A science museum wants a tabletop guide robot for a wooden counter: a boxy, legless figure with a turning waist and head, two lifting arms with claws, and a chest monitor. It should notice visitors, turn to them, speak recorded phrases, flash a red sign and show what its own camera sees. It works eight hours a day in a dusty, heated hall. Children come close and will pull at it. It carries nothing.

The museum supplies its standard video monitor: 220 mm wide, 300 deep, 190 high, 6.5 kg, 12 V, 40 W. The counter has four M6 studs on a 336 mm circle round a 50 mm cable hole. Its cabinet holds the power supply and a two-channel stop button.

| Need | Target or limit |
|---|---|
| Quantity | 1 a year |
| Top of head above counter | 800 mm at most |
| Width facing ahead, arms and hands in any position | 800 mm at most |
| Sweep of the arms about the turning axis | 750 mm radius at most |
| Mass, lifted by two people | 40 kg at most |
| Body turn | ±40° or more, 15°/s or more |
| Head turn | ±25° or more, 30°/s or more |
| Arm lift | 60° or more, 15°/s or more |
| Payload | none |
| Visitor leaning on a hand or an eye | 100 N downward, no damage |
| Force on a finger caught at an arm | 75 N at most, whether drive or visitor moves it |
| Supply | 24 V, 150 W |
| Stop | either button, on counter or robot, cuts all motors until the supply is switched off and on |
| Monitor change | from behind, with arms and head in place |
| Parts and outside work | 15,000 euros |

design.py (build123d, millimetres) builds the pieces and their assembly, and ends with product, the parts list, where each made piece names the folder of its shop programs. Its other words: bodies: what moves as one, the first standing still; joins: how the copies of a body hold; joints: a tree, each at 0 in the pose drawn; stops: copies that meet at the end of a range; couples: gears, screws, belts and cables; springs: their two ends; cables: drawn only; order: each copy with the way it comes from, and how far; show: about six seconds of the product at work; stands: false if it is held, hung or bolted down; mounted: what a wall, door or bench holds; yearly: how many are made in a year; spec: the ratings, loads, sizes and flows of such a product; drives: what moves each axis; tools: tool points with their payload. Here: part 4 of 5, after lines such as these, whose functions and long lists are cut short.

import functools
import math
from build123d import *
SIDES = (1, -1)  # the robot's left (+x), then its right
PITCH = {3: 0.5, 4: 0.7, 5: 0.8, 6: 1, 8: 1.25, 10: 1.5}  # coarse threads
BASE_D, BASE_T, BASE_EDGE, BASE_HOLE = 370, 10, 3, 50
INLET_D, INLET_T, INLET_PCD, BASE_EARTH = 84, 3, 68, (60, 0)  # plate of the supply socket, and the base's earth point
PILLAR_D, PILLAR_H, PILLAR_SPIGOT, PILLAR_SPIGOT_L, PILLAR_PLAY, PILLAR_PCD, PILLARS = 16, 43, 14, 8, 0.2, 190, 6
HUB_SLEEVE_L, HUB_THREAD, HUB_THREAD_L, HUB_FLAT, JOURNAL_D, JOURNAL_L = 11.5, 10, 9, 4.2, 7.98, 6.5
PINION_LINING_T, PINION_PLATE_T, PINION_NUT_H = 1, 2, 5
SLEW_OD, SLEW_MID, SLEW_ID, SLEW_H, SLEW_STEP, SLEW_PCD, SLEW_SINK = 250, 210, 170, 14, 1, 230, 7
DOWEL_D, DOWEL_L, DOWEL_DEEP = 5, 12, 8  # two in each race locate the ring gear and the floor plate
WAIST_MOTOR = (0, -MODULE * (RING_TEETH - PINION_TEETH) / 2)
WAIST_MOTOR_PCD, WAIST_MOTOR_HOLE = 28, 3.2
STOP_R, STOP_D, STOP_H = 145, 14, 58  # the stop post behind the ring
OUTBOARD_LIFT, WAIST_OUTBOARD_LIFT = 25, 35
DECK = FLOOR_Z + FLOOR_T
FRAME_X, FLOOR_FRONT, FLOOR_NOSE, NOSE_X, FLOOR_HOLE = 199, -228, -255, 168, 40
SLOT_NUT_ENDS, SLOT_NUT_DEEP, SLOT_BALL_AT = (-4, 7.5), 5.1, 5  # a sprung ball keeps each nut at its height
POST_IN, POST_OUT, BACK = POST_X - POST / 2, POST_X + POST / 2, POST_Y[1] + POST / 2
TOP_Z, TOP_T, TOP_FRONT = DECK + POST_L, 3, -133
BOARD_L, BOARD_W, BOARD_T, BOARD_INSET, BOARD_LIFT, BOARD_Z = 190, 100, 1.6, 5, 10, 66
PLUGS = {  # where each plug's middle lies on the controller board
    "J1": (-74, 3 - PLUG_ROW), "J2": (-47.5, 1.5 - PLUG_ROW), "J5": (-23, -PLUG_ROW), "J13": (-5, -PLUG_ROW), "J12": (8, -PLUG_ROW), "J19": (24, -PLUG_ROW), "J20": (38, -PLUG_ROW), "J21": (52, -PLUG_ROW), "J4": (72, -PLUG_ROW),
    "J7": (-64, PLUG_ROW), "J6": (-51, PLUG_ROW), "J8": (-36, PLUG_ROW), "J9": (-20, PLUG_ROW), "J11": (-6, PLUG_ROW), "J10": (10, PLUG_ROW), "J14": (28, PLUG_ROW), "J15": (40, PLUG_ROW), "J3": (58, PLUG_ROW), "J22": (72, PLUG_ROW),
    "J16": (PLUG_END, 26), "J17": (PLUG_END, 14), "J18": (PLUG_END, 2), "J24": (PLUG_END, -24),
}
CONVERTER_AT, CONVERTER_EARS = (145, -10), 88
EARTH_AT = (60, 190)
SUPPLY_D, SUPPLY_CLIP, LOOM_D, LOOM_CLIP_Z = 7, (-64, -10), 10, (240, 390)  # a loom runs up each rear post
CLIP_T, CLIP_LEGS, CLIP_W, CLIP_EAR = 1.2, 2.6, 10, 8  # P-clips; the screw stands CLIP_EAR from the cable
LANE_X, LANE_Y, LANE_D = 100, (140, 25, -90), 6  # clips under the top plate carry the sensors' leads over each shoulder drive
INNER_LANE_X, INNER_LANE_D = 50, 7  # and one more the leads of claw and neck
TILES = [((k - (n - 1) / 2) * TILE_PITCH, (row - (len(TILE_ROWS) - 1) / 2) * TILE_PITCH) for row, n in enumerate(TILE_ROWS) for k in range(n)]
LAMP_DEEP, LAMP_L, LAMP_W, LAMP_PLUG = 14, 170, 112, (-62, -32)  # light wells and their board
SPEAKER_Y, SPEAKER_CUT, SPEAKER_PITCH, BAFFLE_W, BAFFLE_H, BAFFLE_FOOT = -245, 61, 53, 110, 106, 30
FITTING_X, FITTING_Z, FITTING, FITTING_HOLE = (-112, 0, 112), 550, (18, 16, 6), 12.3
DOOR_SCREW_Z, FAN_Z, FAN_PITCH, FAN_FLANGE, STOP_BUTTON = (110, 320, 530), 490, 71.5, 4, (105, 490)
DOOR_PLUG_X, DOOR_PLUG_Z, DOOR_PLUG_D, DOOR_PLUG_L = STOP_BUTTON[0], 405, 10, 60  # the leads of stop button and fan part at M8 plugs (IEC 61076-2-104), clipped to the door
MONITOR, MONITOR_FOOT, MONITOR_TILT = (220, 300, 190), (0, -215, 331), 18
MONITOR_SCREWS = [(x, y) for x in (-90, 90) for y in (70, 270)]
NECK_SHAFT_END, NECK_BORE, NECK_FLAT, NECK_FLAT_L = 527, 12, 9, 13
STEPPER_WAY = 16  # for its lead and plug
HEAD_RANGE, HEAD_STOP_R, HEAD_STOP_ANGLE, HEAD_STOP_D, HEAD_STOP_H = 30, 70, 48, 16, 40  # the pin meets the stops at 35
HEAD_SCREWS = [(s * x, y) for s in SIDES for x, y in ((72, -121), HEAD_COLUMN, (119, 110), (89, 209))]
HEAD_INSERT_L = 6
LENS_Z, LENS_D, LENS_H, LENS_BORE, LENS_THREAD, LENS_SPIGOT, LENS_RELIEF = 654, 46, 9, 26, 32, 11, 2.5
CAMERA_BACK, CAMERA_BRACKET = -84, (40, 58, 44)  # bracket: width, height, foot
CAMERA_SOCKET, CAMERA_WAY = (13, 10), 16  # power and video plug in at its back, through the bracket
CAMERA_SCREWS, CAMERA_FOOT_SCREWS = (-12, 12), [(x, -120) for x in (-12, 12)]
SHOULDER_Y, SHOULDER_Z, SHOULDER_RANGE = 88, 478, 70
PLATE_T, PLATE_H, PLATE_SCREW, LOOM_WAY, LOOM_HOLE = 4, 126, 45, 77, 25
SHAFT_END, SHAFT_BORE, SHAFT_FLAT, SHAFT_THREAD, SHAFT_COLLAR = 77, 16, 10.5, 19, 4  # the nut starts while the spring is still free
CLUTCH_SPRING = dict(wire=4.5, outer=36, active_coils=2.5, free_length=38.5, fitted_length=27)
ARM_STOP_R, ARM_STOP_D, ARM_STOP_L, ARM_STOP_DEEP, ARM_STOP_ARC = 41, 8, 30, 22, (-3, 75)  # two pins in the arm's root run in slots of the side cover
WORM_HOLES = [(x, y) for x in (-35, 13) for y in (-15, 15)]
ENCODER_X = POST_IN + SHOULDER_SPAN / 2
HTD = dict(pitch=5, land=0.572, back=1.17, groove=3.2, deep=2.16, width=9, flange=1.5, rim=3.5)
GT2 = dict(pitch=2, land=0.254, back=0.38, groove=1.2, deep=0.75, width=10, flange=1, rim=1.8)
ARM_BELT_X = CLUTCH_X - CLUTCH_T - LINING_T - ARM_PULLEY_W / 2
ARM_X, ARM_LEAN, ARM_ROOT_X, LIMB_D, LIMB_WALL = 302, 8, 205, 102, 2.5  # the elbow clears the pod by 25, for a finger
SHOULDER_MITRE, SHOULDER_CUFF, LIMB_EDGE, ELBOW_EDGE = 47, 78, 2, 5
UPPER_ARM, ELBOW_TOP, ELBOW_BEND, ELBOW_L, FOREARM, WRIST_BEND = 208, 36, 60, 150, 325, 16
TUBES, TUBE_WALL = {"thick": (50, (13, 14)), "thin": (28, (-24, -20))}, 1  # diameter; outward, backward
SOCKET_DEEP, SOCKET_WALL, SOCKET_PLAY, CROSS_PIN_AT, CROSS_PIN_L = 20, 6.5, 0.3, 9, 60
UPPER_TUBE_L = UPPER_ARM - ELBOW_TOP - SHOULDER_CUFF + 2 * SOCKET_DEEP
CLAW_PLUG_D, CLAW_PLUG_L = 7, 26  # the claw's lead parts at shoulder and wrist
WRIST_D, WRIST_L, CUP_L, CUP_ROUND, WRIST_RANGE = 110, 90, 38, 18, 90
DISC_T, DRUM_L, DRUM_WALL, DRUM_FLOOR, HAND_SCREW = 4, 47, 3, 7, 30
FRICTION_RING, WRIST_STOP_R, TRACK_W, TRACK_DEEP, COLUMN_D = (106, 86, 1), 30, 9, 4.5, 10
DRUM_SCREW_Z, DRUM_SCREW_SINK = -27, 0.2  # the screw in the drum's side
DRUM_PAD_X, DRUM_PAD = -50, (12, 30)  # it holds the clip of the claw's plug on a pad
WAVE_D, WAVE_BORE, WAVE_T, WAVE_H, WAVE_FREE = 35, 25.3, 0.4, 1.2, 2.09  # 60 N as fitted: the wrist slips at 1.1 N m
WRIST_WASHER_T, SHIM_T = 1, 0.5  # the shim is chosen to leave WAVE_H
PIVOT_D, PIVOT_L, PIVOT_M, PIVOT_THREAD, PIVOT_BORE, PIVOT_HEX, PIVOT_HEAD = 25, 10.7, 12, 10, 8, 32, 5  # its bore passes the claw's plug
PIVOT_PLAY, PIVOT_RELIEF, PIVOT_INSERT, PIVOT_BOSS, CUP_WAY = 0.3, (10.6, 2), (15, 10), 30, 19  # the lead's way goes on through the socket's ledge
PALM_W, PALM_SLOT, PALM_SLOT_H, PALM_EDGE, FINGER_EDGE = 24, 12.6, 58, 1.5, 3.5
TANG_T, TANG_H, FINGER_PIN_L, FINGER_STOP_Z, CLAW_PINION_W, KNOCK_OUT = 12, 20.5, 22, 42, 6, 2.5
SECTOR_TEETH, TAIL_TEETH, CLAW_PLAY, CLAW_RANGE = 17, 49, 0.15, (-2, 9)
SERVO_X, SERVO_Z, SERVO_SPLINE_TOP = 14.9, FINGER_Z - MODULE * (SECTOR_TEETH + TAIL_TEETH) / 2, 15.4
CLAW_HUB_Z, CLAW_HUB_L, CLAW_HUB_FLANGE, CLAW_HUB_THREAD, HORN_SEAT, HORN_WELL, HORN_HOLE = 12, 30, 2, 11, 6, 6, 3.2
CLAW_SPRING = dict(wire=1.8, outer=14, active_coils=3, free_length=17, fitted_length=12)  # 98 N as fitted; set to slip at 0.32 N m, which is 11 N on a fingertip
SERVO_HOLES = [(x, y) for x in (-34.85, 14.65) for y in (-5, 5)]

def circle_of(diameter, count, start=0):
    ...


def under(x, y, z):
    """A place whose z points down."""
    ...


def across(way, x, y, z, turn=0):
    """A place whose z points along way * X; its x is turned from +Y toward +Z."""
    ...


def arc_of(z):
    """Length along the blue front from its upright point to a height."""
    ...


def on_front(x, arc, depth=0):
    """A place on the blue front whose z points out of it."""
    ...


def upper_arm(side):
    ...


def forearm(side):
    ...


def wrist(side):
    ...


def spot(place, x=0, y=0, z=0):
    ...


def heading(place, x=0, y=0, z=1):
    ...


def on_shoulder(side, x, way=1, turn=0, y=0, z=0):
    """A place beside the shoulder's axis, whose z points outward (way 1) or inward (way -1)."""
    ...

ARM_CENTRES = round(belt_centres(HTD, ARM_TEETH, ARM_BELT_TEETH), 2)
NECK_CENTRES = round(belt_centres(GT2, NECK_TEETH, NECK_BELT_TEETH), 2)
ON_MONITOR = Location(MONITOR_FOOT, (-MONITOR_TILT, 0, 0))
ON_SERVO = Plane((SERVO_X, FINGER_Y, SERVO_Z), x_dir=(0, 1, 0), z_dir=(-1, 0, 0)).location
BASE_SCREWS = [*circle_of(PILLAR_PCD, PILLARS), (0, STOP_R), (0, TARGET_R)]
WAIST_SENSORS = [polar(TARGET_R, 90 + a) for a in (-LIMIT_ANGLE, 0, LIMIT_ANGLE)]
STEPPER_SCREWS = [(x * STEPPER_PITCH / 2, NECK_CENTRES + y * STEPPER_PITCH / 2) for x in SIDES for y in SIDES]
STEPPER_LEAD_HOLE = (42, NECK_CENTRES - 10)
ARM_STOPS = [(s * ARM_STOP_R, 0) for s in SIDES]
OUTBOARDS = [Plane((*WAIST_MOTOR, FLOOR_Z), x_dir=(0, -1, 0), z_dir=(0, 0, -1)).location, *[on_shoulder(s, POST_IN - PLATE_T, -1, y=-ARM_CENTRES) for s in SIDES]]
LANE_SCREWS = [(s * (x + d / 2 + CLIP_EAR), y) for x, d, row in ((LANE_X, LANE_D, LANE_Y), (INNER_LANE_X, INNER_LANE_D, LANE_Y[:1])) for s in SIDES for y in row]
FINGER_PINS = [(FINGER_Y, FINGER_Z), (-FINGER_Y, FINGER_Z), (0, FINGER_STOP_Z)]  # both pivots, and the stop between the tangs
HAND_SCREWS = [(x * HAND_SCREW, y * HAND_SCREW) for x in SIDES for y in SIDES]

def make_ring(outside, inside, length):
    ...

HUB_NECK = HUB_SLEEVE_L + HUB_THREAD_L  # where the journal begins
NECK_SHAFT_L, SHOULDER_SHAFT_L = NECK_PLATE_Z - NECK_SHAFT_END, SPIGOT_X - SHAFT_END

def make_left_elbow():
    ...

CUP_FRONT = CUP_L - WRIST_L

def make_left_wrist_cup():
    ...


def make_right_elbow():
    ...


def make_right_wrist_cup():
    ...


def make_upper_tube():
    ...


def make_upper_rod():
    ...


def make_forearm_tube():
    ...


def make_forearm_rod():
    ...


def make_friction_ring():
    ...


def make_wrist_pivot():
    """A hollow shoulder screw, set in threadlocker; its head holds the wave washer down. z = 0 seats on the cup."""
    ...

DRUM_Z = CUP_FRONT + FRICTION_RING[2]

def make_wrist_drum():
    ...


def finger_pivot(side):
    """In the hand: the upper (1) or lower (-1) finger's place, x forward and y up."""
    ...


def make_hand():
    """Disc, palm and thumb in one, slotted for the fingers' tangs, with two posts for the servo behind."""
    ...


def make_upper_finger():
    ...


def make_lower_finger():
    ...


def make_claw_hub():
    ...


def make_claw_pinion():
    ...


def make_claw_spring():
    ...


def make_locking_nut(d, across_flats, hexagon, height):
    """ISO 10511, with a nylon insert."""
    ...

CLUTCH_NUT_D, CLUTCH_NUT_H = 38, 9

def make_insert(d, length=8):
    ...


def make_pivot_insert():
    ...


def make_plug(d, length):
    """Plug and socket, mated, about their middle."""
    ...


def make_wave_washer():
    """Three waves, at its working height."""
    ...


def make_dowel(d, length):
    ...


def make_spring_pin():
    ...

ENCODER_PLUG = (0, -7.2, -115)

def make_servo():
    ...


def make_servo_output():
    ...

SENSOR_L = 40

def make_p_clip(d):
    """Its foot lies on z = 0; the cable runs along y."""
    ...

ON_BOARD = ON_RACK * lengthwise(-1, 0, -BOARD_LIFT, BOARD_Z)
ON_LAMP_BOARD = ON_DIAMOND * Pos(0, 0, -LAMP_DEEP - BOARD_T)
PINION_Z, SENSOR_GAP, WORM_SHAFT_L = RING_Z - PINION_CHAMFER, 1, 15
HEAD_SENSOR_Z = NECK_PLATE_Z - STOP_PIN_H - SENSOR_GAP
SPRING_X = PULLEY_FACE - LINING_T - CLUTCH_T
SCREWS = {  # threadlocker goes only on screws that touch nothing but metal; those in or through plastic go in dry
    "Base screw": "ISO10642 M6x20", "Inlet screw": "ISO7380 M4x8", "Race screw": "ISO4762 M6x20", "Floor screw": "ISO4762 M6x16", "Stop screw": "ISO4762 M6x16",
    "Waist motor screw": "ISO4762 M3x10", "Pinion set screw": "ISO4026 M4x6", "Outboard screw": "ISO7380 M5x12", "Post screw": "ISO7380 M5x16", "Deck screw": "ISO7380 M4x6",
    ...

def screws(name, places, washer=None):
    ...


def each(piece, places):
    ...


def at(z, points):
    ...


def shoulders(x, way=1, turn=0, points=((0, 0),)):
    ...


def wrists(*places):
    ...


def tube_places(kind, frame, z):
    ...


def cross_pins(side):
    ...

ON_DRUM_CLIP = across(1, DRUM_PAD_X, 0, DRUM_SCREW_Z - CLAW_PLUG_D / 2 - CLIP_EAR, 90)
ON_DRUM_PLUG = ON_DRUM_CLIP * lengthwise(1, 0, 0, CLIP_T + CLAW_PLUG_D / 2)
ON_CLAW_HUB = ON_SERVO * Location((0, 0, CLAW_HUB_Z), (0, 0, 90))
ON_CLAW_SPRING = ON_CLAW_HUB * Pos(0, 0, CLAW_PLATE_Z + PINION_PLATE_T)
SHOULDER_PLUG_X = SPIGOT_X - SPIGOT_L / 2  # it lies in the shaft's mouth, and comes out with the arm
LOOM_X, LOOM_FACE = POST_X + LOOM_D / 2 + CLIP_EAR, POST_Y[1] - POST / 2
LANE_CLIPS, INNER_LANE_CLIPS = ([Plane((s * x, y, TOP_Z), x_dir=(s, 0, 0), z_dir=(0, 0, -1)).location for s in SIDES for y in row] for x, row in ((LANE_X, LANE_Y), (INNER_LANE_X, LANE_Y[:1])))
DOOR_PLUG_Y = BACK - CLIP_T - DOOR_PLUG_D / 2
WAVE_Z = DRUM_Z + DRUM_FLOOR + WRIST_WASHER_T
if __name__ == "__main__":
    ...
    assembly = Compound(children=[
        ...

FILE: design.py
        *each(make_dowel(ARM_STOP_D, ARM_STOP_L), shoulders(ARM_ROOT_X + ARM_STOP_DEEP, -1, 0, ARM_STOPS)),  # Arm stop pin
        *each(make_upper_tube(), tube_places("thick", upper_arm, SOCKET_DEEP - SHOULDER_CUFF - UPPER_TUBE_L)),  # Upper tube
        *each(make_upper_rod(), tube_places("thin", upper_arm, SOCKET_DEEP - SHOULDER_CUFF - UPPER_TUBE_L)),  # Upper rod
        upper_arm(1) * Pos(0, 0, -UPPER_ARM) * make_left_elbow(),  # Left elbow-1
        upper_arm(-1) * Pos(0, 0, -UPPER_ARM) * make_right_elbow(),  # Right elbow-1
        *each(make_forearm_tube(), tube_places("thick", forearm, -FOREARM - SOCKET_DEEP)),  # Forearm tube
        *each(make_forearm_rod(), tube_places("thin", forearm, -FOREARM - SOCKET_DEEP)),  # Forearm rod
        wrist(1) * make_left_wrist_cup(),  # Left wrist cup-1
        wrist(-1) * make_right_wrist_cup(),  # Right wrist cup-1
        *each(make_spring_pin(), [*cross_pins(1), *cross_pins(-1)]),  # Cross pin
        # wrists and hands
        *screws("Wrist stop screw", wrists(Pos(0, -WRIST_STOP_R, CUP_FRONT))),  # Wrist stop screw
        *each(make_pivot_insert(), wrists(under(0, 0, CUP_FRONT))),  # Pivot insert
        *each(make_friction_ring(), wrists(Pos(0, 0, CUP_FRONT))),  # Friction ring
        *each(make_wrist_drum(), wrists(Pos(0, 0, DRUM_Z))),  # Wrist drum
        *each(make_insert(4), wrists(*at(-DISC_T, HAND_SCREWS))),  # Drum insert
        *each(make_ring(WAVE_D, PIVOT_D + 0.1, WRIST_WASHER_T), wrists(Pos(0, 0, DRUM_Z + DRUM_FLOOR))),  # Wrist washer
        *each(make_ring(WAVE_D, PIVOT_D + 0.1, SHIM_T), wrists(Pos(0, 0, WAVE_Z + WAVE_H))),  # Wrist shim
        *each(make_wave_washer(), wrists(Pos(0, 0, WAVE_Z))),  # Wave washer
        *each(make_wrist_pivot(), wrists(Pos(0, 0, CUP_FRONT))),  # Wrist pivot
        *each(make_plug(CLAW_PLUG_D, CLAW_PLUG_L), [*wrists(ON_DRUM_PLUG), *shoulders(SHOULDER_PLUG_X)]),  # Claw plug
        *each(make_p_clip(CLAW_PLUG_D), wrists(ON_DRUM_CLIP)),  # Drum clip
        *screws("Drum screw", wrists(across(-1, DRUM_SCREW_SINK - WRIST_D / 2, 0, DRUM_SCREW_Z))),  # Drum screw
        *each(make_locking_nut(4, 7, 3.2, 5), wrists(across(1, DRUM_PAD_X + CLIP_LEGS, 0, DRUM_SCREW_Z))),  # Drum nut
        *each(make_hand(), wrists(Pos(0, 0, 0))),  # Hand
        *screws("Hand screw", wrists(*at(0, HAND_SCREWS))),  # Hand screw
        *each(make_upper_finger(), wrists(finger_pivot(1))),  # Upper finger
        *each(make_lower_finger(), wrists(finger_pivot(-1))),  # Lower finger
        *each(make_dowel(4, FINGER_PIN_L), wrists(*[across(-1, PALM_W / 2, y, z) for y, z in FINGER_PINS])),  # Finger pin
        *each(make_servo(), wrists(ON_SERVO)),  # Claw servo
        *each(make_servo_output(), wrists(ON_SERVO)),  # Claw servo output
        *screws("Servo screw", wrists(*[ON_SERVO * place for place in at(2.5, SERVO_HOLES)])),  # Servo screw
        *each(make_claw_hub(), wrists(ON_CLAW_HUB)),  # Claw hub
        *each(make_claw_pinion(), wrists(ON_CLAW_HUB * Pos(0, 0, CLAW_HUB_FLANGE))),  # Claw pinion
        *each(make_claw_spring(), wrists(ON_CLAW_SPRING)),  # Claw spring
        *screws("Horn screw", wrists(ON_CLAW_HUB * Pos(0, 0, HORN_SEAT))),  # Horn screw
    ])


# ---------------------------------------------------------------- product
GREY, BLUE, DARK = "#b4b2a8 paint", "#262ba6 paint", "#2e3033 paint"
PLATE, SHEET = "aluminium 6061-T6", "aluminium 5052-H32"
PRINT = "PA12"
MADE = {
    "Base plate": (PLATE, "#45484d paint"), "Pillar": (PLATE, "aluminium"), "Stop post": ("free-cutting steel 11SMnPb30", "zinc steel"), "Inlet plate": (SHEET, "aluminium"),
    "Waist skirt": ("PVC", "black plastic"), "Ring gear": ("acetal (POM)", "black plastic"), "Waist pinion": ("steel C45", "blackened steel"), "Floor plate": (PLATE, DARK),
    "Outboard plate": (PLATE, "aluminium"), "Stop pin": ("free-cutting steel 11SMnPb30", "zinc steel"), "Head stop": (PLATE, "aluminium"), "Clutch spacer": (PLATE, "aluminium"),
    "Post": ("aluminium 6063-T6", "aluminium"), "Top plate": (PLATE, GREY), "Electronics plate": (SHEET, "aluminium"), "Controller board": ("FR4", "green"),
    "Speaker bracket": (SHEET, "black paint"), "Monitor tray": (SHEET, "aluminium"), "Monitor strap": (SHEET, "aluminium"), "Shoulder plate": (PLATE, "aluminium"),
    "Shoulder housing": (PLATE, "aluminium"), "Shoulder spacer": (PLATE, "aluminium"), "Shoulder shaft": ("steel C45", "blackened steel"), "Clutch plate": ("stainless steel 304", "stainless steel"),
    "Clutch lining": ("phenolic laminate", "brown plastic"), "Neck housing": (PLATE, "aluminium"), "Neck spacer": (PLATE, "aluminium"), "Pulley spacer": (PLATE, "aluminium"),
    "Neck shaft": ("steel C45", "blackened steel"), "Neck ring": ("ABS", "#26272a plastic"), "Neck plate": ("acetal (POM)", "#26272a plastic"), "Head floor": (PLATE, "#55565a paint"),
    "Camera bracket": (SHEET, "aluminium"), "Head shell": (PRINT, GREY), "Lens ring": (PLATE, "polished aluminium"), "Eye barrel": ("ABS", BLUE), "Eye rim": ("ABS", BLUE),
    "Eye disc": ("acrylic", "#1c1b1a plastic"), "Left eye tail": ("ABS", BLUE), "Right eye tail": ("ABS", BLUE), "Tail cap": ("ABS", BLUE),
    "Eye bulkhead": ("ABS", "grey plastic"), "Front panel": (SHEET, BLUE), "Cheek": (SHEET, BLUE), "Front cap": (SHEET, BLUE), "Screen frame": (PRINT, BLUE),
    "Belly cover": ("acrylic", "clear"), "Lamp housing": (PRINT, "#ecd5a8 plastic"), "Tile": ("acrylic", "#ee4423 plastic"), "Lamp board": ("FR4", "green"),
    "Left side cover": (SHEET, GREY), "Right side cover": (SHEET, GREY), "Left pod": ("ABS", GREY), "Right pod": ("ABS", GREY),
    "Back door": (SHEET, GREY), "Left shoulder": (PRINT, GREY), "Right shoulder": (PRINT, GREY), "Upper tube": (PLATE, GREY), "Upper rod": (PLATE, GREY),
    "Left elbow": (PRINT, GREY), "Right elbow": (PRINT, GREY), "Forearm tube": (PLATE, GREY), "Forearm rod": (PLATE, GREY), "Left wrist cup": (PRINT, GREY),
    "Right wrist cup": (PRINT, GREY), "Friction ring": ("cork", "cork"), "Wrist drum": (PRINT, GREY), "Wrist pivot": (PLATE, "aluminium"), "Hand": (PRINT, GREY),
    "Upper finger": (PRINT, GREY), "Lower finger": (PRINT, GREY), "Claw pinion": ("acetal (POM)", "white plastic"), "Monitor rail": ("aluminium 6063-T6", "aluminium"),
    "Pinion hub": ("brass C360", "brass"), "Pinion lining": ("phenolic laminate", "brown plastic"), "Pinion plate": ("stainless steel 304", "stainless steel"),
    "Head pin": ("free-cutting steel 11SMnPb30", "zinc steel"), "Clutch spring": ("spring steel", "bright steel"), "Claw hub": ("brass C360", "brass"), "Claw spring": ("spring steel", "bright steel"),
}


def thread(d, pitch, start, end, male=False):
    return {"male": male, "d": d, "pitch": pitch, "from": list(start), "to": list(end)}


def tapped_holes(d, points, top, bottom):
    return [thread(d, PITCH[d], (x, y, top), (x, y, bottom)) for x, y in points]


def unit(name, material, finish, grams, threads=()):
    return {"bought": name, "material": material, "finish": finish, "grams": grams, **({"threads": list(threads)} if threads else {})}


def fine_nut(name, d, pitch, height, grams):
    return unit(name, "brass", "nickel", grams, [thread(d, pitch, (0, 0, 0), (0, 0, height))])


def pulley(name, grams, form=None, hole=0, hub=0, hub_l=0, screw=0):
    z = form and form["width"] / 2 + 0.5 + form["flange"] + hub_l / 2
    return unit(f"timing pulley {name}", "aluminium", "aluminium", grams, form and [thread(screw, PITCH[screw], (x * hole / 2, y * hole / 2, z), (x * hub / 2, y * hub / 2, z)) for x, y in ((1, 0), (0, 1))] or ())


SLEWING_RING, TELEVISION = "ball slewing ring bearing 170 x 250 x 15, aluminium races, sealed, two dowel holes a race, 150 N m of tilt", "9 inch colour CRT video monitor, 12 V 40 W, in its own case"
WAIST_UNIT, WORM_UNIT = "planetary gear motor 36 mm, 24 V, 60 rpm, 3 N m, encoder", "worm gear motor 24 V 10 rpm, 3.5 N m, 58 x 40, shaft 8 mm"
STEPPER_UNIT, SERVO_UNIT = "NEMA stepper motor 17, 42 x 40, D shaft 5, 0.42 N m", "hobby servo standard 55 g, metal gears, 1 N m"
BUTTON_UNIT, PRESENCE_UNIT = "latching emergency stop button for a 22 mm hole, 2 NC contacts, 24 V 3 A", "infrared presence sensor 5 V, square bezel, M12 x 1"
BARREL_THREAD = [thread(8, 1, (0, 0, 0), (0, 0, SENSOR_L - 4), True)]
BOUGHT = {
    **{name: {"bought": size} for name, size in SCREWS.items()},
    **{f"{name} washer": {"bought": f"ISO7089 M{d}"} for name, d in {"Clip": 4, "Roof clip": 4, "Door clip": 4, "Tray": 4, "Rail": 4, "Plate": 4, "Worm motor": 4, "Outboard": 5, "Arm": 5}.items()},
    "Neck washer": {"bought": "DIN137 M5"}, "Belly washer": {"bought": "NYLON M5"},
    "Clinch nut": {"bought": "CLINCH M4"}, "Small clinch nut": {"bought": "CLINCH M3"},
    "Counter nut": {"bought": "DIN1587 M6", "finish": "stainless steel"},
    "Hand screw": {"bought": SCREWS["Hand screw"], "finish": "stainless steel"},
    "Belly screw": {"bought": SCREWS["Belly screw"], "finish": "chrome"},
    "Supply socket": unit("round panel socket GX20, 8 pins of 5 A", "zinc alloy", "nickel", 19.5, [thread(20, 1, (0, 0, 0), (0, 0, 13), True)]),
    "Socket nut": fine_nut("panel nut M20 x 1", 20, 1, 2, 2.4),
    "Socket boot": unit("glue-lined heat-shrink boot, 20 to 14, 27 long", "rubber", "black rubber", 3),
    "Slewing ring inner race": unit(SLEWING_RING, "aluminium", "aluminium", 480),
    "Slewing ring outer race": unit(SLEWING_RING, "aluminium", "aluminium", 600, tapped_holes(6, circle_of(SLEW_PCD, PILLARS, 30), SLEW_H, 0)),
    "Race dowel": {"bought": f"ISO2338 {DOWEL_D}x{DOWEL_L}"},
    "Waist motor": unit(WAIST_UNIT, "zinc steel", "zinc steel", 227),
    "Waist gearbox": unit(WAIST_UNIT, "steel and zinc", "steel", 181.7, tapped_holes(3, circle_of(WAIST_MOTOR_PCD, 4, 45), 0, -7)),
    "Waist motor shaft": unit(WAIST_UNIT, "steel C45", "steel", 11),
    "Pinion spring": unit("disc spring 20 x 10.2 x 0.8, DIN 2093 series B, 1.35 high when free", "spring steel", "blackened steel", 1.46),
    "Pinion nut": unit("thin all-metal locking nut M10 x 1, 16 across flats, 5 high", "steel", "zinc steel", 5.5, [thread(HUB_THREAD, 1, (0, 0, 0), (0, 0, PINION_NUT_H))]),
    "Waist outboard post": unit("hexagon standoff M5 x 35, female-female, 8 across flats, brass", "brass", "brass", 11.9, tapped_holes(5, [(0, 0)], 0, WAIST_OUTBOARD_LIFT)),
    "Outboard post": unit("hexagon standoff M5 x 25, female-female, 8 across flats, brass", "brass", "brass", 8.5, tapped_holes(5, [(0, 0)], 0, OUTBOARD_LIFT)),
    "Outboard bush": unit("flanged plain bush 8 x 10 x 5.5, flange 15, plastic", "filled pa6 with solid lubricant", "dark grey plastic", 0.37),
    "Stop sleeve": unit("rubber sleeve 11.5 x 16, 18 long", "rubber", "black rubber", 2),
    "Proximity sensor": unit("inductive proximity sensor M8 x 1, 24 V, NPN, 2 mm", "brass", "nickel", 12, BARREL_THREAD),
    "Sensor nut": fine_nut("sensor nut M8 x 1", 8, 1, 4, 3),
    **dict.fromkeys(("Slot nut", "Clip nut"), unit("T-slot nut with sprung ball for 20 x 20 profile, slot 6, M4", "mild steel", "zinc steel", 2.7, tapped_holes(4, [(0, 0)], -0.8, -SLOT_NUT_DEEP))),
    **dict.fromkeys(("Loom clip", "Door clip"), unit("nylon P-clip 10 mm, 10 wide, M4, black", "PA6", "black plastic", 0.85)),
    **dict.fromkeys(("Supply clip", "Drum clip", "Inner roof clip"), unit("nylon P-clip 7 mm, 10 wide, M4, black", "PA6", "black plastic", 0.7)),
    "Roof clip": unit("nylon P-clip 6 mm, 10 wide, M4, black", "PA6", "black plastic", 0.65),
    "Board standoff": unit("hexagon standoff M3 x 10", "brass", "nickel", 1.6, tapped_holes(3, [(0, 0)], 0, BOARD_LIFT)),
    "Converter": unit("potted DC-DC converter 24 V to 12 V, 5 A, 60 W", "aluminium", "aluminium", 150),
    "Earth terminal": unit("ring terminal M4, 1.5 mm2", "copper", "tin", 1),
    "Lock washer": unit("spring lock washer M4, DIN 127 B, 4.1 x 7.6 x 0.9", "zinc steel", "zinc steel", 0.19),
    "Speaker": unit("full-range loudspeaker 66 x 66 x 33, 8 ohm, 5 W, shielded", "zinc steel", "black paint", 138),
    "Monitor case": unit(TELEVISION, "ABS", "#2b2a27 plastic", 1100, tapped_holes(4, MONITOR_SCREWS, 0, 9)),
    "Picture tube": unit(TELEVISION, "glass", "#5e6058 paint", 3900),
    "Deflection yoke": unit(TELEVISION, "copper", "copper", 450),
    "Monitor boards": unit(TELEVISION, "FR4", "#8a5a2b plastic", 1050),
    "Shoulder bearing outer ring": {"bought": "BEARING 6005"}, "Shoulder bearing inner ring": {"bought": "BEARING 6005"},
    "Neck bearing outer ring": {"bought": "BEARING 6004"}, "Neck bearing inner ring": {"bought": "BEARING 6004"},
    "Encoder ring": unit("magnetic encoder ring 25 x 36 x 14, on a steel hub with a keyway of 4, magnetised across, square to the keyway", "steel", "black", 45),
    "Encoder key": unit("parallel key DIN6885 A 4 x 4 x 10, steel C45", "steel C45", "bright steel", 1.15),
    "Angle sensor": unit("Hall angle sensor M8 x 1, 5 V, absolute, analogue output", "brass", "nickel", 12, BARREL_THREAD),
    "Arm pulley": pulley("HTD 5M, 60 teeth, 9 mm belt, no hub, plain bore 28", 221),

    "Pulley bush": unit("wrapped composite bush 25 x 28 x 12", "mild steel strip with sintered bronze and PTFE lining", "tin-plated steel", 11.2),
    "Motor pulley": pulley("HTD 5M, 25 teeth, 9 mm belt, bore 8", 46, HTD, 8, 23, 8, 4),
    "Pulley stub": {"bought": "ISO2338 8x18"},
    "Neck pulley": pulley("GT2, 80 teeth, 10 mm belt, bore 20", 72, GT2, 20, 36, 8, 4),
    "Stepper pulley": pulley("GT2, 20 teeth, 10 mm belt, bore 5", 7, GT2, 5, 16, 7, 3),
    "Arm belt": {**unit("timing belt round-tooth 5 mm, 9 wide, endless, 400 long, 80 teeth", "rubber", "black rubber", 14), "flexible": True},
    "Neck belt": {**unit("timing belt round-tooth 2 mm, 10 wide, endless, 232 long, 116 teeth", "rubber", "black rubber", 3), "flexible": True},
    "Clutch nut": unit("slotted shaft nut M25 x 1.5 with nylon insert, 38 x 9", "steel", "zinc steel", 40, [thread(25, 1.5, (0, 0, 0), (0, 0, CLUTCH_NUT_H))]),
    "Shoulder motor": unit(WORM_UNIT, "nickel steel", "nickel", 160), "Shoulder motor tags": unit(WORM_UNIT, "brass", "brass", 0.22),
    "Shoulder gearbox": unit(WORM_UNIT, "zinc alloy", "zinc alloy", 230, tapped_holes(4, WORM_HOLES, 0, -6)),
    "Shoulder motor shaft": unit(WORM_UNIT, "steel", "steel", 18.7),
    "Neck motor stator": unit(STEPPER_UNIT, "laminated steel", "black paint", 222.6),
    "Neck motor": unit(STEPPER_UNIT, "die-cast aluminium", "aluminium", 53.2, tapped_holes(3, [(x, y - NECK_CENTRES) for x, y in STEPPER_SCREWS], 0, -4.5)),
    "Neck motor shaft": unit(STEPPER_UNIT, "stainless steel 303", "ground steel", 4.1),
    "Neck circlip": {**unit("shaft circlip DIN 471 20 x 1.2, groove 19 x 1.3", "spring steel", "blackened steel", 1.3), "flexible": True},
    "Arm stop pin": unit("grooved pin ISO 8741 8 x 30", "steel", "steel", 12), "Finger pin": unit("knurled pin 4 x 22, knurl 5 long at one end", "stainless steel 303", "stainless steel", 2.2),
    "Camera": unit("colour box camera with lens, composite video, 12 V 1.5 W, socket at the back", "aluminium", "black paint", 120, tapped_holes(3, [(x, 0) for x in CAMERA_SCREWS], 0, 6)),
    "Lens nut": fine_nut("lock nut M32 x 1.5", LENS_THREAD, 1.5, 5, 18),
    "Insert": {"bought": "INSERT M5x8"}, "Drum insert": {"bought": "INSERT M4x8"}, "Eye insert": {"bought": "INSERT M4x8"}, "Head insert": {"bought": f"INSERT M3x{HEAD_INSERT_L}"},
    "Presence sensor": unit(PRESENCE_UNIT, "zinc alloy", "chrome", 14, [thread(12, 1, (0, 0, 0), (0, 0, -16), True)]),
    "Sensor window": unit(PRESENCE_UNIT, "HDPE", "#ece6d6 plastic", 0.2),
    "Presence sensor nut": fine_nut("sensor nut M12 x 1", 12, 1, 4, 4),
    **dict.fromkeys(("Fan nut", "Drum nut", "Door clip nut"), {"bought": "ISO10511 M4"}),
    **{f"{name} plug": unit(f"round in-line cable plug M8 with its socket, {poles} poles of 3 A, keyed, snap-in, 10 x 60 mated", "PA6", "black plastic", 7) for name, poles in (("Stop", 4), ("Fan", 3))},
    "Fan": unit("axial fan 80 x 80 x 25, 24 V 2.4 W, 64 m3/h", "PBT-GF30", "black plastic", 74),
    "Stop button": unit(BUTTON_UNIT, "PA6", "red plastic", 28, [thread(22, 1.5, (0, 0, -13), (0, 0, -0.5), True)]),
    "Stop button nut": unit("panel nut M22 x 1.5", "PA6", "grey plastic", 4, [thread(22, 1.5, (0, 0, 0), (0, 0, 6))]),
    "Stop contacts": unit(BUTTON_UNIT, "PA6", "grey plastic", 28),
    **{name: unit(f"nylon cable bush for a {d:g} hole", "PA6", "black plastic", grams) for name, d, grams in (
        ("Floor cable bush", FLOOR_HOLE, 2), ("Loom bush", LOOM_HOLE, 1.2), ("Shaft cable bush", SHAFT_BORE, 0.6),
        ("Stepper cable bush", STEPPER_WAY, 0.4), ("Neck cable bush", NECK_BORE, 0.5))},
    "Pivot insert": unit("knurled heat-set insert M12 x 1, 15 over the knurl, for a 14.5 hole, 10 long", "brass", "brass", 4.9, [thread(PIVOT_M, 1, (0, 0, 0), (0, 0, PIVOT_INSERT[1]))]),
    "Cross pin": unit("spring pin ISO 8752 4 x 60", "spring steel", "blackened steel", 3.6),
    "Wrist washer": unit("shim ring 25 x 35 x 1, steel, DIN 988", "steel", "steel", 3.7), "Wrist shim": unit("shim ring 25 x 35 x 0.5, steel, DIN 988", "steel", "steel", 1.85),
    "Wave washer": {**unit("wave spring washer 25 x 35 x 0.4, for 25 mm shaft, 60 N", "spring steel", "bright steel", 1.44), "flexible": True},
    "Claw plug": unit("round in-line cable plug with its socket, 3 poles of 3 A, keyed, snap-in, 7 x 26 mated", "PA6", "black plastic", 2),
    "Claw servo": unit(SERVO_UNIT, "PA6-GF30", "black plastic", 53.8),
    "Claw servo output": unit(SERVO_UNIT, "brass", "brass", 1.2, tapped_holes(3, [(0, 0)], SERVO_SPLINE_TOP, SERVO_SPLINE_TOP - 4.8)),
}
PIECES = {**{name: {"folder": name.lower().replace(" ", "_"), "material": material, "finish": finish} for name, (material, finish) in MADE.items()}, **BOUGHT}
PIECES["Wrist pivot"]["threads"] = [thread(PIVOT_M, 1, (0, 0, -PIVOT_THREAD), (0, 0, -PIVOT_RELIEF[1]), True)]
PIECES["Pinion hub"]["threads"] = [thread(HUB_THREAD, 1, (0, 0, -HUB_NECK), (0, 0, -HUB_SLEEVE_L - 1.5), True)]
PIECES["Claw hub"]["threads"] = [thread(HUB_THREAD, 1, (0, 0, CLAW_HUB_L), (0, 0, CLAW_HUB_L - CLAW_HUB_THREAD), True)]
PIECES["Shoulder shaft"]["threads"] = [thread(25, 1.5, (0, 0, SHOULDER_SHAFT_L), (0, 0, SHOULDER_SHAFT_L - SHAFT_THREAD), True)]
PIECES["Lens ring"] |= {"inside": "black paint", "threads": [thread(LENS_THREAD, 1.5, (0, 0, -LENS_SPIGOT), (0, 0, -LENS_RELIEF), True)]}
HANDED = {1: "Left", -1: "Right"}


def copies(name, *numbers):
    return [f"{name}-{n}" for n in numbers]


def run(name, count, start=1):
    return copies(name, *range(start, start + count))


def sided(side, name, count=1, start=1):
    """That side's copies of a piece: the left ones are numbered first."""
    return run(name, count, start + count * (side < 0))


def handed(side, name):
    return [f"{HANDED[side]} {name}-1"]


def arm_bodies(s):
    name = HANDED[s].lower()
    return {
        f"{name} arm": [*handed(s, "shoulder"), *handed(s, "elbow"), *handed(s, "wrist cup"), *sided(s, "Insert", 1, 5), *sided(s, "Claw plug", 1, 3), *sided(s, "Cross pin", 4),
                        *[c for piece in ("Shoulder bearing inner ring", "Shoulder spacer", "Clutch plate", "Clutch lining", "Arm stop pin", "Arm screw", "Arm washer") for c in sided(s, piece, 2)],
                        *[c for piece in ("Shoulder shaft", "Shaft cable bush", "Encoder ring", "Encoder key", "Clutch spacer", "Clutch spring", "Clutch nut", "Upper tube", "Upper rod", "Forearm tube", "Forearm rod", "Wrist stop screw",
                                          "Friction ring", "Wrist washer", "Wrist shim", "Wave washer", "Wrist pivot", "Pivot insert") for c in sided(s, piece)]],
        f"{name} pulley": [*sided(s, "Arm pulley"), *sided(s, "Pulley bush")],
        f"{name} shoulder motor": [*sided(s, "Shoulder motor shaft"), *sided(s, "Motor pulley"), *sided(s, "Pulley stub"), *sided(s, "Pulley set screw", 2)],
        f"{name} hand": [*sided(s, "Wrist drum"), *sided(s, "Drum insert", 4), *sided(s, "Hand"), *sided(s, "Hand screw", 4), *sided(s, "Finger pin", 3), *sided(s, "Claw servo"), *sided(s, "Servo screw", 4),
                         *[c for piece in ("Claw plug", "Drum clip", "Drum screw", "Drum nut") for c in sided(s, piece)]],
        f"{name} upper finger": sided(s, "Upper finger"),
        f"{name} lower finger": sided(s, "Lower finger"),
        f"{name} servo": [*sided(s, "Claw servo output"), *sided(s, "Claw hub"), *sided(s, "Horn screw"), *sided(s, "Pinion plate", 1, 2), *sided(s, "Claw spring"), *sided(s, "Pinion nut", 1, 2)],
        f"{name} claw pinion": sided(s, "Claw pinion"),
    }


BODIES = {
    "base": ["Base plate-1", *run("Counter nut", 4), *run("Pillar", PILLARS), *copies("Stop post", 1, 3), *run("Base screw", len(BASE_SCREWS)), "Inlet plate-1", *run("Inlet screw", 3), "Supply socket-1", "Socket nut-1",
             "Socket boot-1", "Earth terminal-2", "Lock washer-2", "Earth screw-2", "Waist skirt-1", "Ring gear-1", "Slewing ring inner race-1", *run("Race dowel", 2), *run("Race screw", PILLARS)],
    "torso": ["Slewing ring outer race-1", *run("Race dowel", 2, 3), "Floor plate-1", "Stop post-2", *run("Floor screw", PILLARS + 1), "Waist gearbox-1", "Waist motor-1", *run("Waist motor screw", 4), *run("Stop pin", 2), *run("Stop sleeve", 2),
              *copies("Stop screw", 1, 2, 4, 5), *run("Waist outboard post", 2), *run("Outboard post", 4), *run("Outboard plate", 3), *run("Outboard bush", 3), *run("Outboard washer", 6), *run("Outboard screw", 12),
              *run("Clinch nut", 18), *run("Small clinch nut", 4), "Lock washer-1", "Earth screw-1", "Floor cable bush-1", "Supply clip-1", *run("Loom clip", 4), *run("Clip nut", 4),
              *run("Clip washer", 5), *run("Clip screw", 5), *run("Loom bush", 2), "Stepper cable bush-1", *run("Tray washer", 2), *run("Plate washer", 8), *run("Worm motor washer", 8),
              *run("Proximity sensor", 4), *run("Sensor nut", 10), *run("Post", 4), *run("Slot nut", 24), *run("Post screw", 8), "Top plate-1", "Electronics plate-1", *run("Board standoff", 6),
              "Controller board-1", *run("Board screw", 12), "Converter-1", "Earth terminal-1", "Speaker bracket-1", "Speaker-1", *run("Speaker screw", 4), *run("Deck screw", 6), "Monitor tray-1",
              "Monitor case-1", "Picture tube-1", "Deflection yoke-1", "Monitor boards-1", *run("Monitor screw", 4), "Monitor strap-1", *run("Strap screw", 2), *run("Tray screw", 2),
              *run("Monitor rail", 2), *run("Rail washer", 4), *run("Rail screw", 4), *run("Rail stop", 4), *run("Belly washer", 4),
              *run("Shoulder plate", 2), *run("Plate screw", 8), *run("Shoulder housing", 2), *run("Housing screw", 8), *run("Shoulder bearing outer ring", 4), *run("Angle sensor", 2),
              *run("Shoulder gearbox", 2), *run("Shoulder motor", 2), *run("Shoulder motor tags", 2), *run("Worm motor screw", 8),
              *run("Arm belt", 2), "Neck housing-1", *run("Neck housing screw", 4), *run("Neck bearing outer ring", 2), "Neck motor-1", "Neck motor stator-1",
              *run("Stepper screw", 4), "Neck belt-1", *run("Head stop", 2), "Neck ring-1", *run("Neck ring screw", 4), "Front panel-1", *run("Cheek", 2), "Front cap-1",
              *run("Cheek screw", 6), "Screen frame-1", "Belly cover-1", "Lamp housing-1", *run("Tile", len(TILES)), "Lamp board-1", *run("Lamp screw", 4), *run("Insert", 4), *run("Belly screw", 4),
              *run("Presence sensor", 3), *run("Sensor window", 3), *run("Presence sensor nut", 3), "Left side cover-1", "Right side cover-1", *run("Cover screw", 10), "Left pod-1", "Right pod-1",
              *run("Pod screw", 10), "Back door-1", *run("Door screw", 6), "Fan-1", *run("Fan screw", 4), *run("Fan nut", 4), "Stop button-1",
              "Stop button nut-1", "Stop contacts-1", "Stop plug-1", "Fan plug-1", *run("Door clip", 2), *run("Door clip screw", 2), *run("Door clip washer", 2), *run("Door clip nut", 2),
              *run("Roof clip", len(LANE_CLIPS)), *run("Inner roof clip", 2), *run("Roof clip washer", len(LANE_SCREWS)), *run("Roof clip screw", len(LANE_SCREWS))],
    "waist motor": ["Waist motor shaft-1", "Pinion hub-1", "Pinion set screw-1", *run("Pinion lining", 2), "Pinion plate-1", "Pinion spring-1", "Pinion nut-1"],
    "waist pinion": ["Waist pinion-1"],
    "head": ["Neck shaft-1", "Neck cable bush-1", *run("Neck bearing inner ring", 2), "Neck spacer-1", "Pulley spacer-1", "Neck pulley-1", *run("Pulley set screw", 2, 5), "Neck circlip-1", "Neck plate-1",
             "Head pin-1", "Stop sleeve-3", "Stop screw-3", "Head floor-1", *run("Neck washer", 4), *run("Small clinch nut", 2, 5),
             *run("Neck screw", 4), "Camera bracket-1", "Camera-1", *run("Camera screw", 4), "Head shell-1", *run("Head screw", len(HEAD_SCREWS)), "Lens ring-1", "Lens nut-1", *run("Eye barrel", 2), *run("Eye rim", 2),
             *run("Eye disc", 2), "Left eye tail-1", "Right eye tail-1", *run("Tail cap", 2), *run("Eye bulkhead", 2), *run("Eye screw", 4), *run("Eye insert", 4), *run("Head insert", len(HEAD_SCREWS))],
    "neck motor": ["Neck motor shaft-1", "Stepper pulley-1", *run("Small set screw", 2)],
    **arm_bodies(1), **arm_bodies(-1),
}


def arm_joins(s):
    (shoulder,), (elbow,), (cup,), (tail,), (cover,) = (handed(s, name) for name in ("shoulder", "elbow", "wrist cup", "eye tail", "side cover"))
    one = {name: sided(s, name)[0] for name in PIECES}
    return [
        *[[insert, seat, "press"] for seat, inserts in (  # knurled inserts are melted in, not pressed cold
            (cup, [*sided(s, "Insert", 1, 5), one["Pivot insert"]]), (one["Wrist drum"], sided(s, "Drum insert", 4)), ("Head shell-1", sided(s, "Head insert", len(HEAD_SCREWS) // 2)),
            (one["Eye barrel"], sided(s, "Eye insert", 2)[:1]), (one["Eye bulkhead"], sided(s, "Eye insert", 2)[1:])) for insert in inserts],
        *[[pin, shoulder, "press"] for pin in sided(s, "Arm stop pin", 2)], *[[pin, one["Hand"], "press"] for pin in sided(s, "Finger pin", 3)],
        *[[nut, cover, "press"] for nut in sided(s, "Clinch nut", 2, 9)], *[[nut, one["Monitor rail"], "press"] for nut in sided(s, "Clinch nut", 3, 13)],
        [one["Pulley stub"], one["Motor pulley"], "glue"],  # retaining compound
        [one["Loom bush"], one["Shoulder plate"], "press"], [one["Shaft cable bush"], one["Shoulder shaft"], "press"], [one["Pulley bush"], one["Arm pulley"], "press"],
        *[[one[tube], socket, "glue"] for tubes, pair in ((("Upper tube", "Upper rod"), (shoulder, elbow)), (("Forearm tube", "Forearm rod"), (elbow, cup))) for tube in tubes for socket in pair],  # epoxy
        *[[pin, socket, "press"] for pin, socket in zip(sided(s, "Cross pin", 4), (shoulder, elbow, elbow, cup))],
        [one["Claw plug"], one["Drum clip"], "clamp"], [one["Friction ring"], cup, "glue"],
        [one["Eye disc"], one["Eye rim"], "glue"], [one["Eye rim"], one["Eye barrel"], "glue"], [one["Eye barrel"], tail, "glue"], [one["Tail cap"], tail, "glue"], [one["Eye bulkhead"], tail, "glue"],  # solvent cement
        [one["Cheek"], "Front panel-1", "weld"], [one["Cheek"], "Front cap-1", "weld"],  # TIG, stitched, filled and painted
    ]


JOINS = [
    *arm_joins(1), *arm_joins(-1), ["Neck cable bush-1", "Neck shaft-1", "press"], ["Floor cable bush-1", "Floor plate-1", "press"], ["Stepper cable bush-1", "Top plate-1", "press"],
    ["Socket boot-1", "Supply socket-1", "glue"], ["Neck circlip-1", "Neck shaft-1", "snap"], ["Stop plug-1", "Door clip-1", "clamp"], ["Fan plug-1", "Door clip-2", "clamp"],
    *[[f"Race dowel-{k}", f"Slewing ring {race} race-1", "press"] for k, race in enumerate(("inner", "inner", "outer", "outer"), 1)],
    *[[f"Outboard bush-{k}", f"Outboard plate-{k}", "press"] for k in (1, 2, 3)],
    *[[f"Stop sleeve-{k}", pin, "press"] for k, pin in enumerate([*run("Stop pin", 2), "Head pin-1"], 1)],
    *[[nut, sheet, "press"] for sheet, nuts in (("Top plate-1", run("Clinch nut", 6)), ("Monitor tray-1", run("Clinch nut", 2, 7)), ("Speaker bracket-1", run("Small clinch nut", 4)),
                                                ("Camera bracket-1", run("Small clinch nut", 2, 5))) for nut in nuts],
    ["Screen frame-1", "Front panel-1", "glue"],  # an elastic adhesive, as nylon grows more than aluminium
    *[[insert, "Lamp housing-1", "press"] for insert in run("Insert", 4)],  # melted in
    *[[tile, "Lamp housing-1", "glue"] for tile in run("Tile", len(TILES))],
]
UP, DOWN, FORWARD, BACKWARD, SIDEWAYS = [0, 0, 1], [0, 0, -1], [0, -1, 0], [0, 1, 0], [-1, 0, 0]


def hinge(name, on, moves, place, axis, **more):
    return {"name": name, "type": "hinge", "on": on, "moves": moves, "at": list(place), "axis": axis, **more}


def arm_joints(s):
    name = HANDED[s].lower()
    return [
        hinge(f"{name} shoulder", "torso", f"{name} arm", spot(on_shoulder(s, ENCODER_X)), SIDEWAYS, range=[0, SHOULDER_RANGE]),
        hinge(f"{name} clutch", f"{name} arm", f"{name} pulley", spot(on_shoulder(s, ARM_BELT_X)), SIDEWAYS, holds_by=[sided(s, "Clutch lining", 2)[1], *sided(s, "Arm pulley")]),
        hinge(f"{name} shoulder motor", "torso", f"{name} shoulder motor", spot(on_shoulder(s, POST_IN, y=-ARM_CENTRES)), SIDEWAYS),
        hinge(f"{name} wrist", f"{name} arm", f"{name} hand", spot(wrist(s), z=DRUM_Z), heading(wrist(s)), range=[-WRIST_RANGE, WRIST_RANGE], holds_by=[*sided(s, "Friction ring"), *sided(s, "Wrist drum")]),
        hinge(f"{name} claw", f"{name} hand", f"{name} upper finger", spot(wrist(s) * finger_pivot(1)), SIDEWAYS, range=list(CLAW_RANGE)),
        hinge(f"{name} lower finger", f"{name} hand", f"{name} lower finger", spot(wrist(s) * finger_pivot(-1)), SIDEWAYS),
        hinge(f"{name} servo", f"{name} hand", f"{name} servo", spot(wrist(s) * ON_SERVO), SIDEWAYS),
        hinge(f"{name} claw clutch", f"{name} servo", f"{name} claw pinion", spot(wrist(s) * ON_CLAW_HUB, z=CLAW_HUB_FLANGE), SIDEWAYS, holds_by=[*sided(s, "Pinion plate", 1, 2), *sided(s, "Claw pinion")]),
    ]


def arm_couples(s):
    name = HANDED[s].lower()
    return [
        {"follows": f"{name} shoulder motor", "drive": f"{name} shoulder", "between": [*sided(s, "Motor pulley"), *sided(s, "Arm pulley")], "belt": sided(s, "Arm belt")[0]},
        {"follows": f"{name} lower finger", "drive": f"{name} claw", "ratio": -1, "between": [*sided(s, "Lower finger"), *sided(s, "Upper finger")]},
        {"follows": f"{name} servo", "drive": f"{name} claw", "ratio": -TAIL_TEETH / SECTOR_TEETH, "between": [*sided(s, "Claw pinion"), *sided(s, "Upper finger")]},
    ]


def arm_springs(s):
    """Each lies between a clutch's keyed plate and its nut."""
    name = HANDED[s].lower()
    seats = (("Clutch spring", f"{name} arm", on_shoulder(s, SPRING_X, -1), CLUTCH_SPRING), ("Claw spring", f"{name} servo", wrist(s) * ON_CLAW_SPRING, CLAW_SPRING))
    return [{"copy": sided(s, piece)[0], "from": [body, spot(seat)], "to": [body, spot(seat, z=spring["fitted_length"])]} for piece, body, seat, spring in seats]


def arm_drives(s):
    name = HANDED[s].lower()
    return [
        {"joint": f"{name} shoulder", "by": [*sided(s, "Shoulder gearbox"), *sided(s, "Shoulder motor shaft")], "rated": 7.5, "peak": 8, "speed": 25},  # 22 with the arm level; the worm holds it, and the clutch sets the peak
        {"joint": f"{name} claw", "by": [*sided(s, "Claw servo"), *sided(s, "Claw servo output")], "rated": 0.3, "peak": 0.85, "speed": 10},
    ]


# Electrics. The counter's cabinet holds the earth-leakage breaker, the fuse and a 24 V 150 W supply; its lead ends at the socket in the base.
#   24 V, 6.3 A: supply socket (two pins a pole, one for earth) -> J1 -> fuse F1, 5 A. Feeds the converter (J2), the regulators and the relays' contacts.
#   24 V thin leads: resettable fuse F2, 0.5 A -> the proximity sensors and the stop loop.
#   Stop loop, two channels: J24 -> the socket's last three pins -> a latching stop button at the counter's front edge, which belongs to the cabinet; then the button on the door (J4, with a plug there); then the coils of K1 and K2.
#   24 V motors: force-guided relays K1 and K2 in series, then diode D1 and an inrush limiter. Each holds itself; after a stop both stay off until the supply is switched off and on.
#       The processor starts them with one pulse, if their second contacts show that both had dropped.
#       Fan, 0.1 A: branches off between the relays and D1 -> resettable fuse F4, 0.25 A -> J3. D1 keeps the current of a waist turned by hand from it.
#       Waist motor, limited to 0.64 A (10 N m at the waist): driver U2, J5, with its encoder; after a slip it seeks home again. Shoulder motors, 0.6 A, limited to 0.8 A: drivers U3 and U4, J6 and J7.
#       Neck stepper, 1.2 A a phase: module A1, J8.
#       Brake chopper: a waist that is turned by hand feeds this rail, with 0.8 A at most before its clutch slips. Above 29 V, Q5 puts 22 ohms (1.3 A) across it. It runs on that rail alone, so also with the robot off.
#   5 V servos, 2 A each: regulators U6 and U10 on the motor rail; claw servos on J9 and J10, through the hollow shafts, thick tubes and wrist pivots, with a plug at each shoulder and wrist.
#       A slow sweep from stop to stop, at each start and between visitors, seats a claw's clutch again after a slip.
#   12 V, 5 A: converter -> monitor, and back to J2 and resettable fuse F3, 0.75 A, for the camera (J11) and the lamp board (J12, switched by Q2). The camera's video runs straight to the monitor.
#   9 V, 1 A: regulator U9; amplifier U8, with volume trimmer RV1, and the speaker (J13). Speech is recorded through jack J25, with switch SW1 set and button SW2 held.
#   5 V logic, 1 A: regulator U5; processor U1, speech store U7, angle sensors (J14, J15), presence sensors (J16 to J18).
#   Waist home and limit sensors: J19 to J21. Head home sensor: J22. Earth: socket -> a ring terminal on the base plate, and one on the floor plate.
#   Plugs: sockets that carry different things differ in family or pin count. Mini-Fit: the supply. Shrouded VH: 2 shoulder motors, 4 converter.
#       XH, all 24 V: 2 fan, 3 proximity sensors, 4 stepper, 5 door stop, 6 waist motor, 7 counter stop. PH, 12 V and less: 2 camera and lamps, 3 the 5 V sensors, 4 servos, 5 speaker.


def lead(d, finish, *points):
    """A cable through (body, point) pairs; a bare point lies on the torso."""
    return {"d": d, "finish": finish, "through": [list(p) if isinstance(p[0], str) else ["torso", list(p)] for p in points]}


def plug(name):
    return [spot(ON_BOARD, *PLUGS[name], z) for z in (BOARD_T, 18, 36)]


LOOMS = {1: ("J8", "J9", "J14", "J17", "J18", "J4"), -1: ("J11", "J10", "J15", "J16", "J22", "J3")}  # the middle lead, and five round it


def loom(name, to="bush"):
    """From a plug, under the tray, up a rear post and in through the shoulder plate: the monitor slides out between both looms."""
    s = 1 if name in LOOMS[1] else -1
    (a, b), (_, y, z) = [(0, 0), *circle_of(LOOM_D - 3, 5)][LOOMS[s].index(name)], plug(name)[-1]
    deck = [(-35, 135, 150), (40, 146, 150), (120, 150, 148)] if s > 0 else [(-72, 135, 148), (-115, 160, 145)]
    post = [(s * 160, 178, 158), *[(s * LOOM_X, LOOM_FACE - CLIP_T - LOOM_D / 2, z) for z in (205, LOOM_CLIP_Z[0], sum(LOOM_CLIP_Z) / 2, LOOM_CLIP_Z[1], 420)]]
    plate = [(s * LOOM_X, 186, 458), *[(s * x, SHOULDER_Y + LOOM_WAY + y, SHOULDER_Z + z) for x, y, z in ((164, 4, -3), (150, 0, 0), (135, 0, 0))]]
    return [*plug(name), (-68, y + 18, (3 * z + 150) / 4), *[(x + a, y + b, z + s * a) for x, y, z in deck + {"lower clip": post[:3], "upper clip": post, "bush": post + plate}[to]]]


def lane(name, aside, clips=len(LANE_Y)):
    """From the loom's bush up to the top plate, and forward through its clips; two leads lie side by side."""
    s, x, z = 1 if name in LOOMS[1] else -1, LANE_X + aside, TOP_Z - CLIP_T - LANE_D / 2
    return [*loom(name), (s * 117, 167, 484), (s * (x + 4), 172, 506), (s * x, 171, 533), *[("torso", [s * x, y + end * CLIP_W, z], FORWARD) for y in LANE_Y[:clips] for end in SIDES]]


def inner_lane(name, aside):
    s, x, z = 1 if name in LOOMS[1] else -1, INNER_LANE_X + aside, TOP_Z - CLIP_T - INNER_LANE_D / 2
    return [*loom(name), (s * 105, 166, 480), (s * (x + 22), 176, 496), (s * (x + 4), 180, 528), *[("torso", [s * x, LANE_Y[0] + end * CLIP_W, z], FORWARD) for end in SIDES]]


def door_leads(name, d, finish, *end):
    """A loop hangs between the loom and the plug on the door, so that the door comes 300 back before it is unplugged."""
    s = 1 if name in LOOMS[1] else -1
    loop = [(172, 194, 290), (156, 184, 335), (130, 183, 332), (115, 186, 285), (96, 192, 248), (68, 200, 252), (62, 208, 290), (90, 216, 332)]
    low, high = (("torso", [s * DOOR_PLUG_X, DOOR_PLUG_Y, DOOR_PLUG_Z + way * DOOR_PLUG_L / 2], UP) for way in (-1, 1))
    return [lead(d, finish, *loom(name, "lower clip"), *[(s * x, y, z) for x, y, z in loop], low), lead(d, finish, high, *end)]


def claw_leads(s):
    """From the board to the plug in the shoulder shaft, on to the plug in the drum, and on to the servo."""
    arm, hand, (x, y) = f"{HANDED[s].lower()} arm", f"{HANDED[s].lower()} hand", TUBES["thick"][1]
    upper = [(-30, 0, 0), (-16, 1, -6), (x - 12, y - 11, -24), (x - 3, y - 10, -48), (x, y - 10, -75), (x, y - 10, -130), (x, y - 10, -190)]
    fore = [(x, y - 6, -40), (x, y - 10, -110), (x, y - 10, -200), (x - 6, y - 12, -300)]

    def in_shaft(*stations):
        return [(arm, spot(on_shoulder(s, x))) for x in stations]

    def in_drum(*points):
        return [(hand, spot(wrist(s), *point)) for point in points]

    def from_plug(way):
        x, _, z = spot(ON_DRUM_PLUG)
        return in_drum((x, way * CLAW_PLUG_L / 2, z), (x + 2.6, way * 19.4, z), (x + 9, way * 22, z))

    return [
        lead(3, "black rubber", *inner_lane("J9" if s > 0 else "J10", 2), (s * 48, 104, 538), (s * 40, 91, 510), (s * 47, SHOULDER_Y, 486), *in_shaft(SHAFT_END - 12, SHAFT_END + 15, POST_IN + 30, SHOULDER_PLUG_X - CLAW_PLUG_L / 2)),
        lead(3, "black rubber", *in_shaft(SHOULDER_PLUG_X + CLAW_PLUG_L / 2), *[(arm, spot(upper_arm(s), s * x, y, z)) for x, y, z in upper], *[(arm, spot(forearm(s), s * x, y, z)) for x, y, z in fore],
             *[(arm, spot(wrist(s), s * x, y, z)) for x, y, z in ((5, -7, -80), (2.5, -4, -69), (1, -1.5, -60), (0, 0, -48), (0, -1, -38))],
             *in_drum((-4, -5, -29), (-14, -14, -26), (-25, -20, -33)), *from_plug(-1)[::-1]),
        lead(3, "black rubber", *from_plug(1), *in_drum((-24, 23, -38), (-10, 34, -37), (10, 43, -36), (26, 41, -28), (35.2, 35.2, -22), (38, 29, -20), (37.6, 23, SERVO_Z))),
    ]


def worm_lead(s):
    name = "J6" if s > 0 else "J7"
    return lead(4, "grey rubber", *plug(name), (-72, PLUGS[name][0] + 25, 184), (-70, 95, 150), (s * 135, 135, 140), (s * 178, 90, 190), (s * 172, 10, 300), (s * 166.5, SHOULDER_Y - ARM_CENTRES + 10.4, 350), (s * 166.5, SHOULDER_Y - ARM_CENTRES + 10.4, 378))


def angle_lead(s):
    return lead(3, "black rubber", *loom("J14" if s > 0 else "J15", "upper clip"), (s * ENCODER_X, 196, 455), (s * ENCODER_X, 182, SHOULDER_Z - 4), (s * ENCODER_X, 165, SHOULDER_Z), (s * ENCODER_X, SHOULDER_Y + 19 + SENSOR_L, SHOULDER_Z))


def presence_lead(name, x):
    way = lane(name, 1.5) if x else [*lane(name, -1.5, 2), (92, -30, 545), (62, -80, 536), (18, -94, 534)]
    return lead(3, "black rubber", *way, *[spot(on_front(x, arc_of(FITTING_Z), depth)) for depth in (36, 16)])


def neck_lead(x):
    """Up the hollow neck shaft to the socket in the camera's back."""
    return [(x, 60, 490), (x, 10, 495), ("head", [x, 0, 520]), ("head", [x, 0, 560]), ("head", [x, 0, 615]), ("head", [x, -15, 645]), ("head", [x, -50, LENS_Z]), ("head", [x, CAMERA_BACK + CAMERA_SOCKET[1], LENS_Z])]


def from_socket(x, y):
    """From a solder cup, out of the boot."""
    return [("base", [x, y, z]) for z in (BASE_T + INLET_T + 13.5, 45)]


CABLES = [
    # the supply, stop and earth leads rise through the slewing ring in a slack loop that takes the waist's turn
    lead(SUPPLY_D, "black rubber", *from_socket(-3, -1), (-3, -1, DECK), (-5, 4, 112), (-20, 40, 138), (-46, 72, 122), (-64, 60, 92), *[("torso", [SUPPLY_CLIP[0], SUPPLY_CLIP[1] + y, DECK + CLIP_T + SUPPLY_D / 2], [0, -1, 0]) for y in (25, -8)],
         (-64, -44, 90), (-73, -65, 100), *plug("J1")[:2][::-1]),
    lead(3, "grey rubber", *from_socket(-2, 4.6), (-2, 4.6, DECK), (-2, 12, 110), (-14, 46, 147), (-42, 88, 146), (-70, 91, 127), *plug("J24")[::-1]),
    lead(3, "green rubber", *from_socket(4, -1), (4, -1, DECK), (10, 6, 115), (30, 45, 130), (55, 110, 105), (EARTH_AT[0], EARTH_AT[1] - 40, DECK + 4), (EARTH_AT[0], EARTH_AT[1] - 16, DECK + 2)),
    lead(3, "green rubber", *from_socket(2, 4), *[("base", point) for point in ([8, 16, 56], [25, 40, 48], [48, 55, 26], [BASE_EARTH[0], 38, BASE_T + 4], [BASE_EARTH[0], 16, BASE_T + 2])]),
    lead(5, "grey rubber", *plug("J5"), (-55, -40, 160), (-40, -50, 212), (-14, -53, 228), *[spot(under(*WAIST_MOTOR, DECK) * Pos(*ENCODER_PLUG), z=z) for z in (-16, 0)]),
    lead(5, "black rubber", *plug("J2"), (-40, -100, 100), (40, -100, 100), (95, -30, 95), (CONVERTER_AT[0] - 23, -20, 92)),
    lead(5, "black rubber", (CONVERTER_AT[0] - 23, 0, 92), (95, 10, 100), (70, 90, 150), (60, 140, 215), *[spot(ON_MONITOR, 60, y, 50) for y in (335, MONITOR[1])]),
    lead(3, "black rubber", *plug("J13"), (-60, -110, 110), (-20, -170, 125), (0, SPEAKER_Y + 55, 135), (0, SPEAKER_Y + 33, 135)),
    lead(3, "black rubber", *plug("J12"), (-65, -110, 150), (-60, -170, 205), *[spot(ON_LAMP_BOARD, *LAMP_PLUG, z) for z in (-25, 0)]),
    *[lead(3, "black rubber", *plug(name), (-79, PLUGS[name][0], 116), (-76, PLUGS[name][0], 142), (x - 15, y, 157), (x, y, 142), (x, y, 125), (x, y, BASE_T + STOP_H + SENSOR_GAP + SENSOR_L)) for name, (x, y) in zip(("J19", "J20", "J21"), WAIST_SENSORS)],
    *door_leads("J4", 4, "grey rubber", ("torso", [STOP_BUTTON[0], BACK - 20, STOP_BUTTON[1] - 19], UP)),
    *door_leads("J3", 3, "black rubber", (-88, BACK - 10, FAN_Z - 14), ("torso", [-40, BACK - 12, FAN_Z], [1, 0, 0])),
    lead(4, "grey rubber", *inner_lane("J8", -1.5), (52, 102, 541), (52, 80, 522), (46, 60, 522), (*STEPPER_LEAD_HOLE, 540), (*STEPPER_LEAD_HOLE, 565), (38, NECK_CENTRES - 3, 586), (21.15, NECK_CENTRES, 593)),
    lead(3, "black rubber", *lane("J22", -1.5, 2), (-88, -25, 538), (-52, -58, 512), (-14, -69, 510), (0, -HEAD_STOP_R, 530), (0, -HEAD_STOP_R, HEAD_SENSOR_Z - SENSOR_L)),
    lead(3, "black rubber", *inner_lane("J11", -1.5), (-38, 106, 541), (-14, 88, 508), *neck_lead(-2.2)),
    lead(3, "black rubber", *[spot(ON_MONITOR, 20, y, z) for y, z in ((MONITOR[1], 60), (325, 75), (325, 160))], (15, 140, 455), *neck_lead(2.2)),
    *[presence_lead(name, x) for name, x in zip(("J16", "J17", "J18"), FITTING_X)],
    *[cable for s in SIDES for cable in (*claw_leads(s), worm_lead(s), angle_lead(s))],
]


def put(names, way=None, travel=30, **more):
    return {"put": [names] if isinstance(names, str) else list(names), **({"from": list(way), "travel": travel} if way else {}), **more}


def group(name, *steps):
    return {"group": name, "steps": list(steps)}


def set_steps(name, places, start=1):
    return [put(f"{name}-{k}", heading(place), 14) for k, place in enumerate(places, start)]


def post_steps(k):
    """The posts of the k-th outboard plate."""
    posts = run("Outboard post", 2, 2 * k - 3) if k > 1 else run("Waist outboard post", 2)
    return [put(posts, heading(OUTBOARDS[k - 1])), put(run("Outboard screw", 2, 2 * k + 5), heading(OUTBOARDS[k - 1], z=-1), 15)]


def outboard_steps(k):
    way = heading(OUTBOARDS[k - 1])
    return [group(f"outboard {k}", put(f"Outboard plate-{k}"), put(f"Outboard bush-{k}", heading(OUTBOARDS[k - 1], z=-1))), put(f"@outboard {k}", way),
            put(run("Outboard washer", 2, 2 * k - 1), way), put(run("Outboard screw", 2, 2 * k - 1), way)]
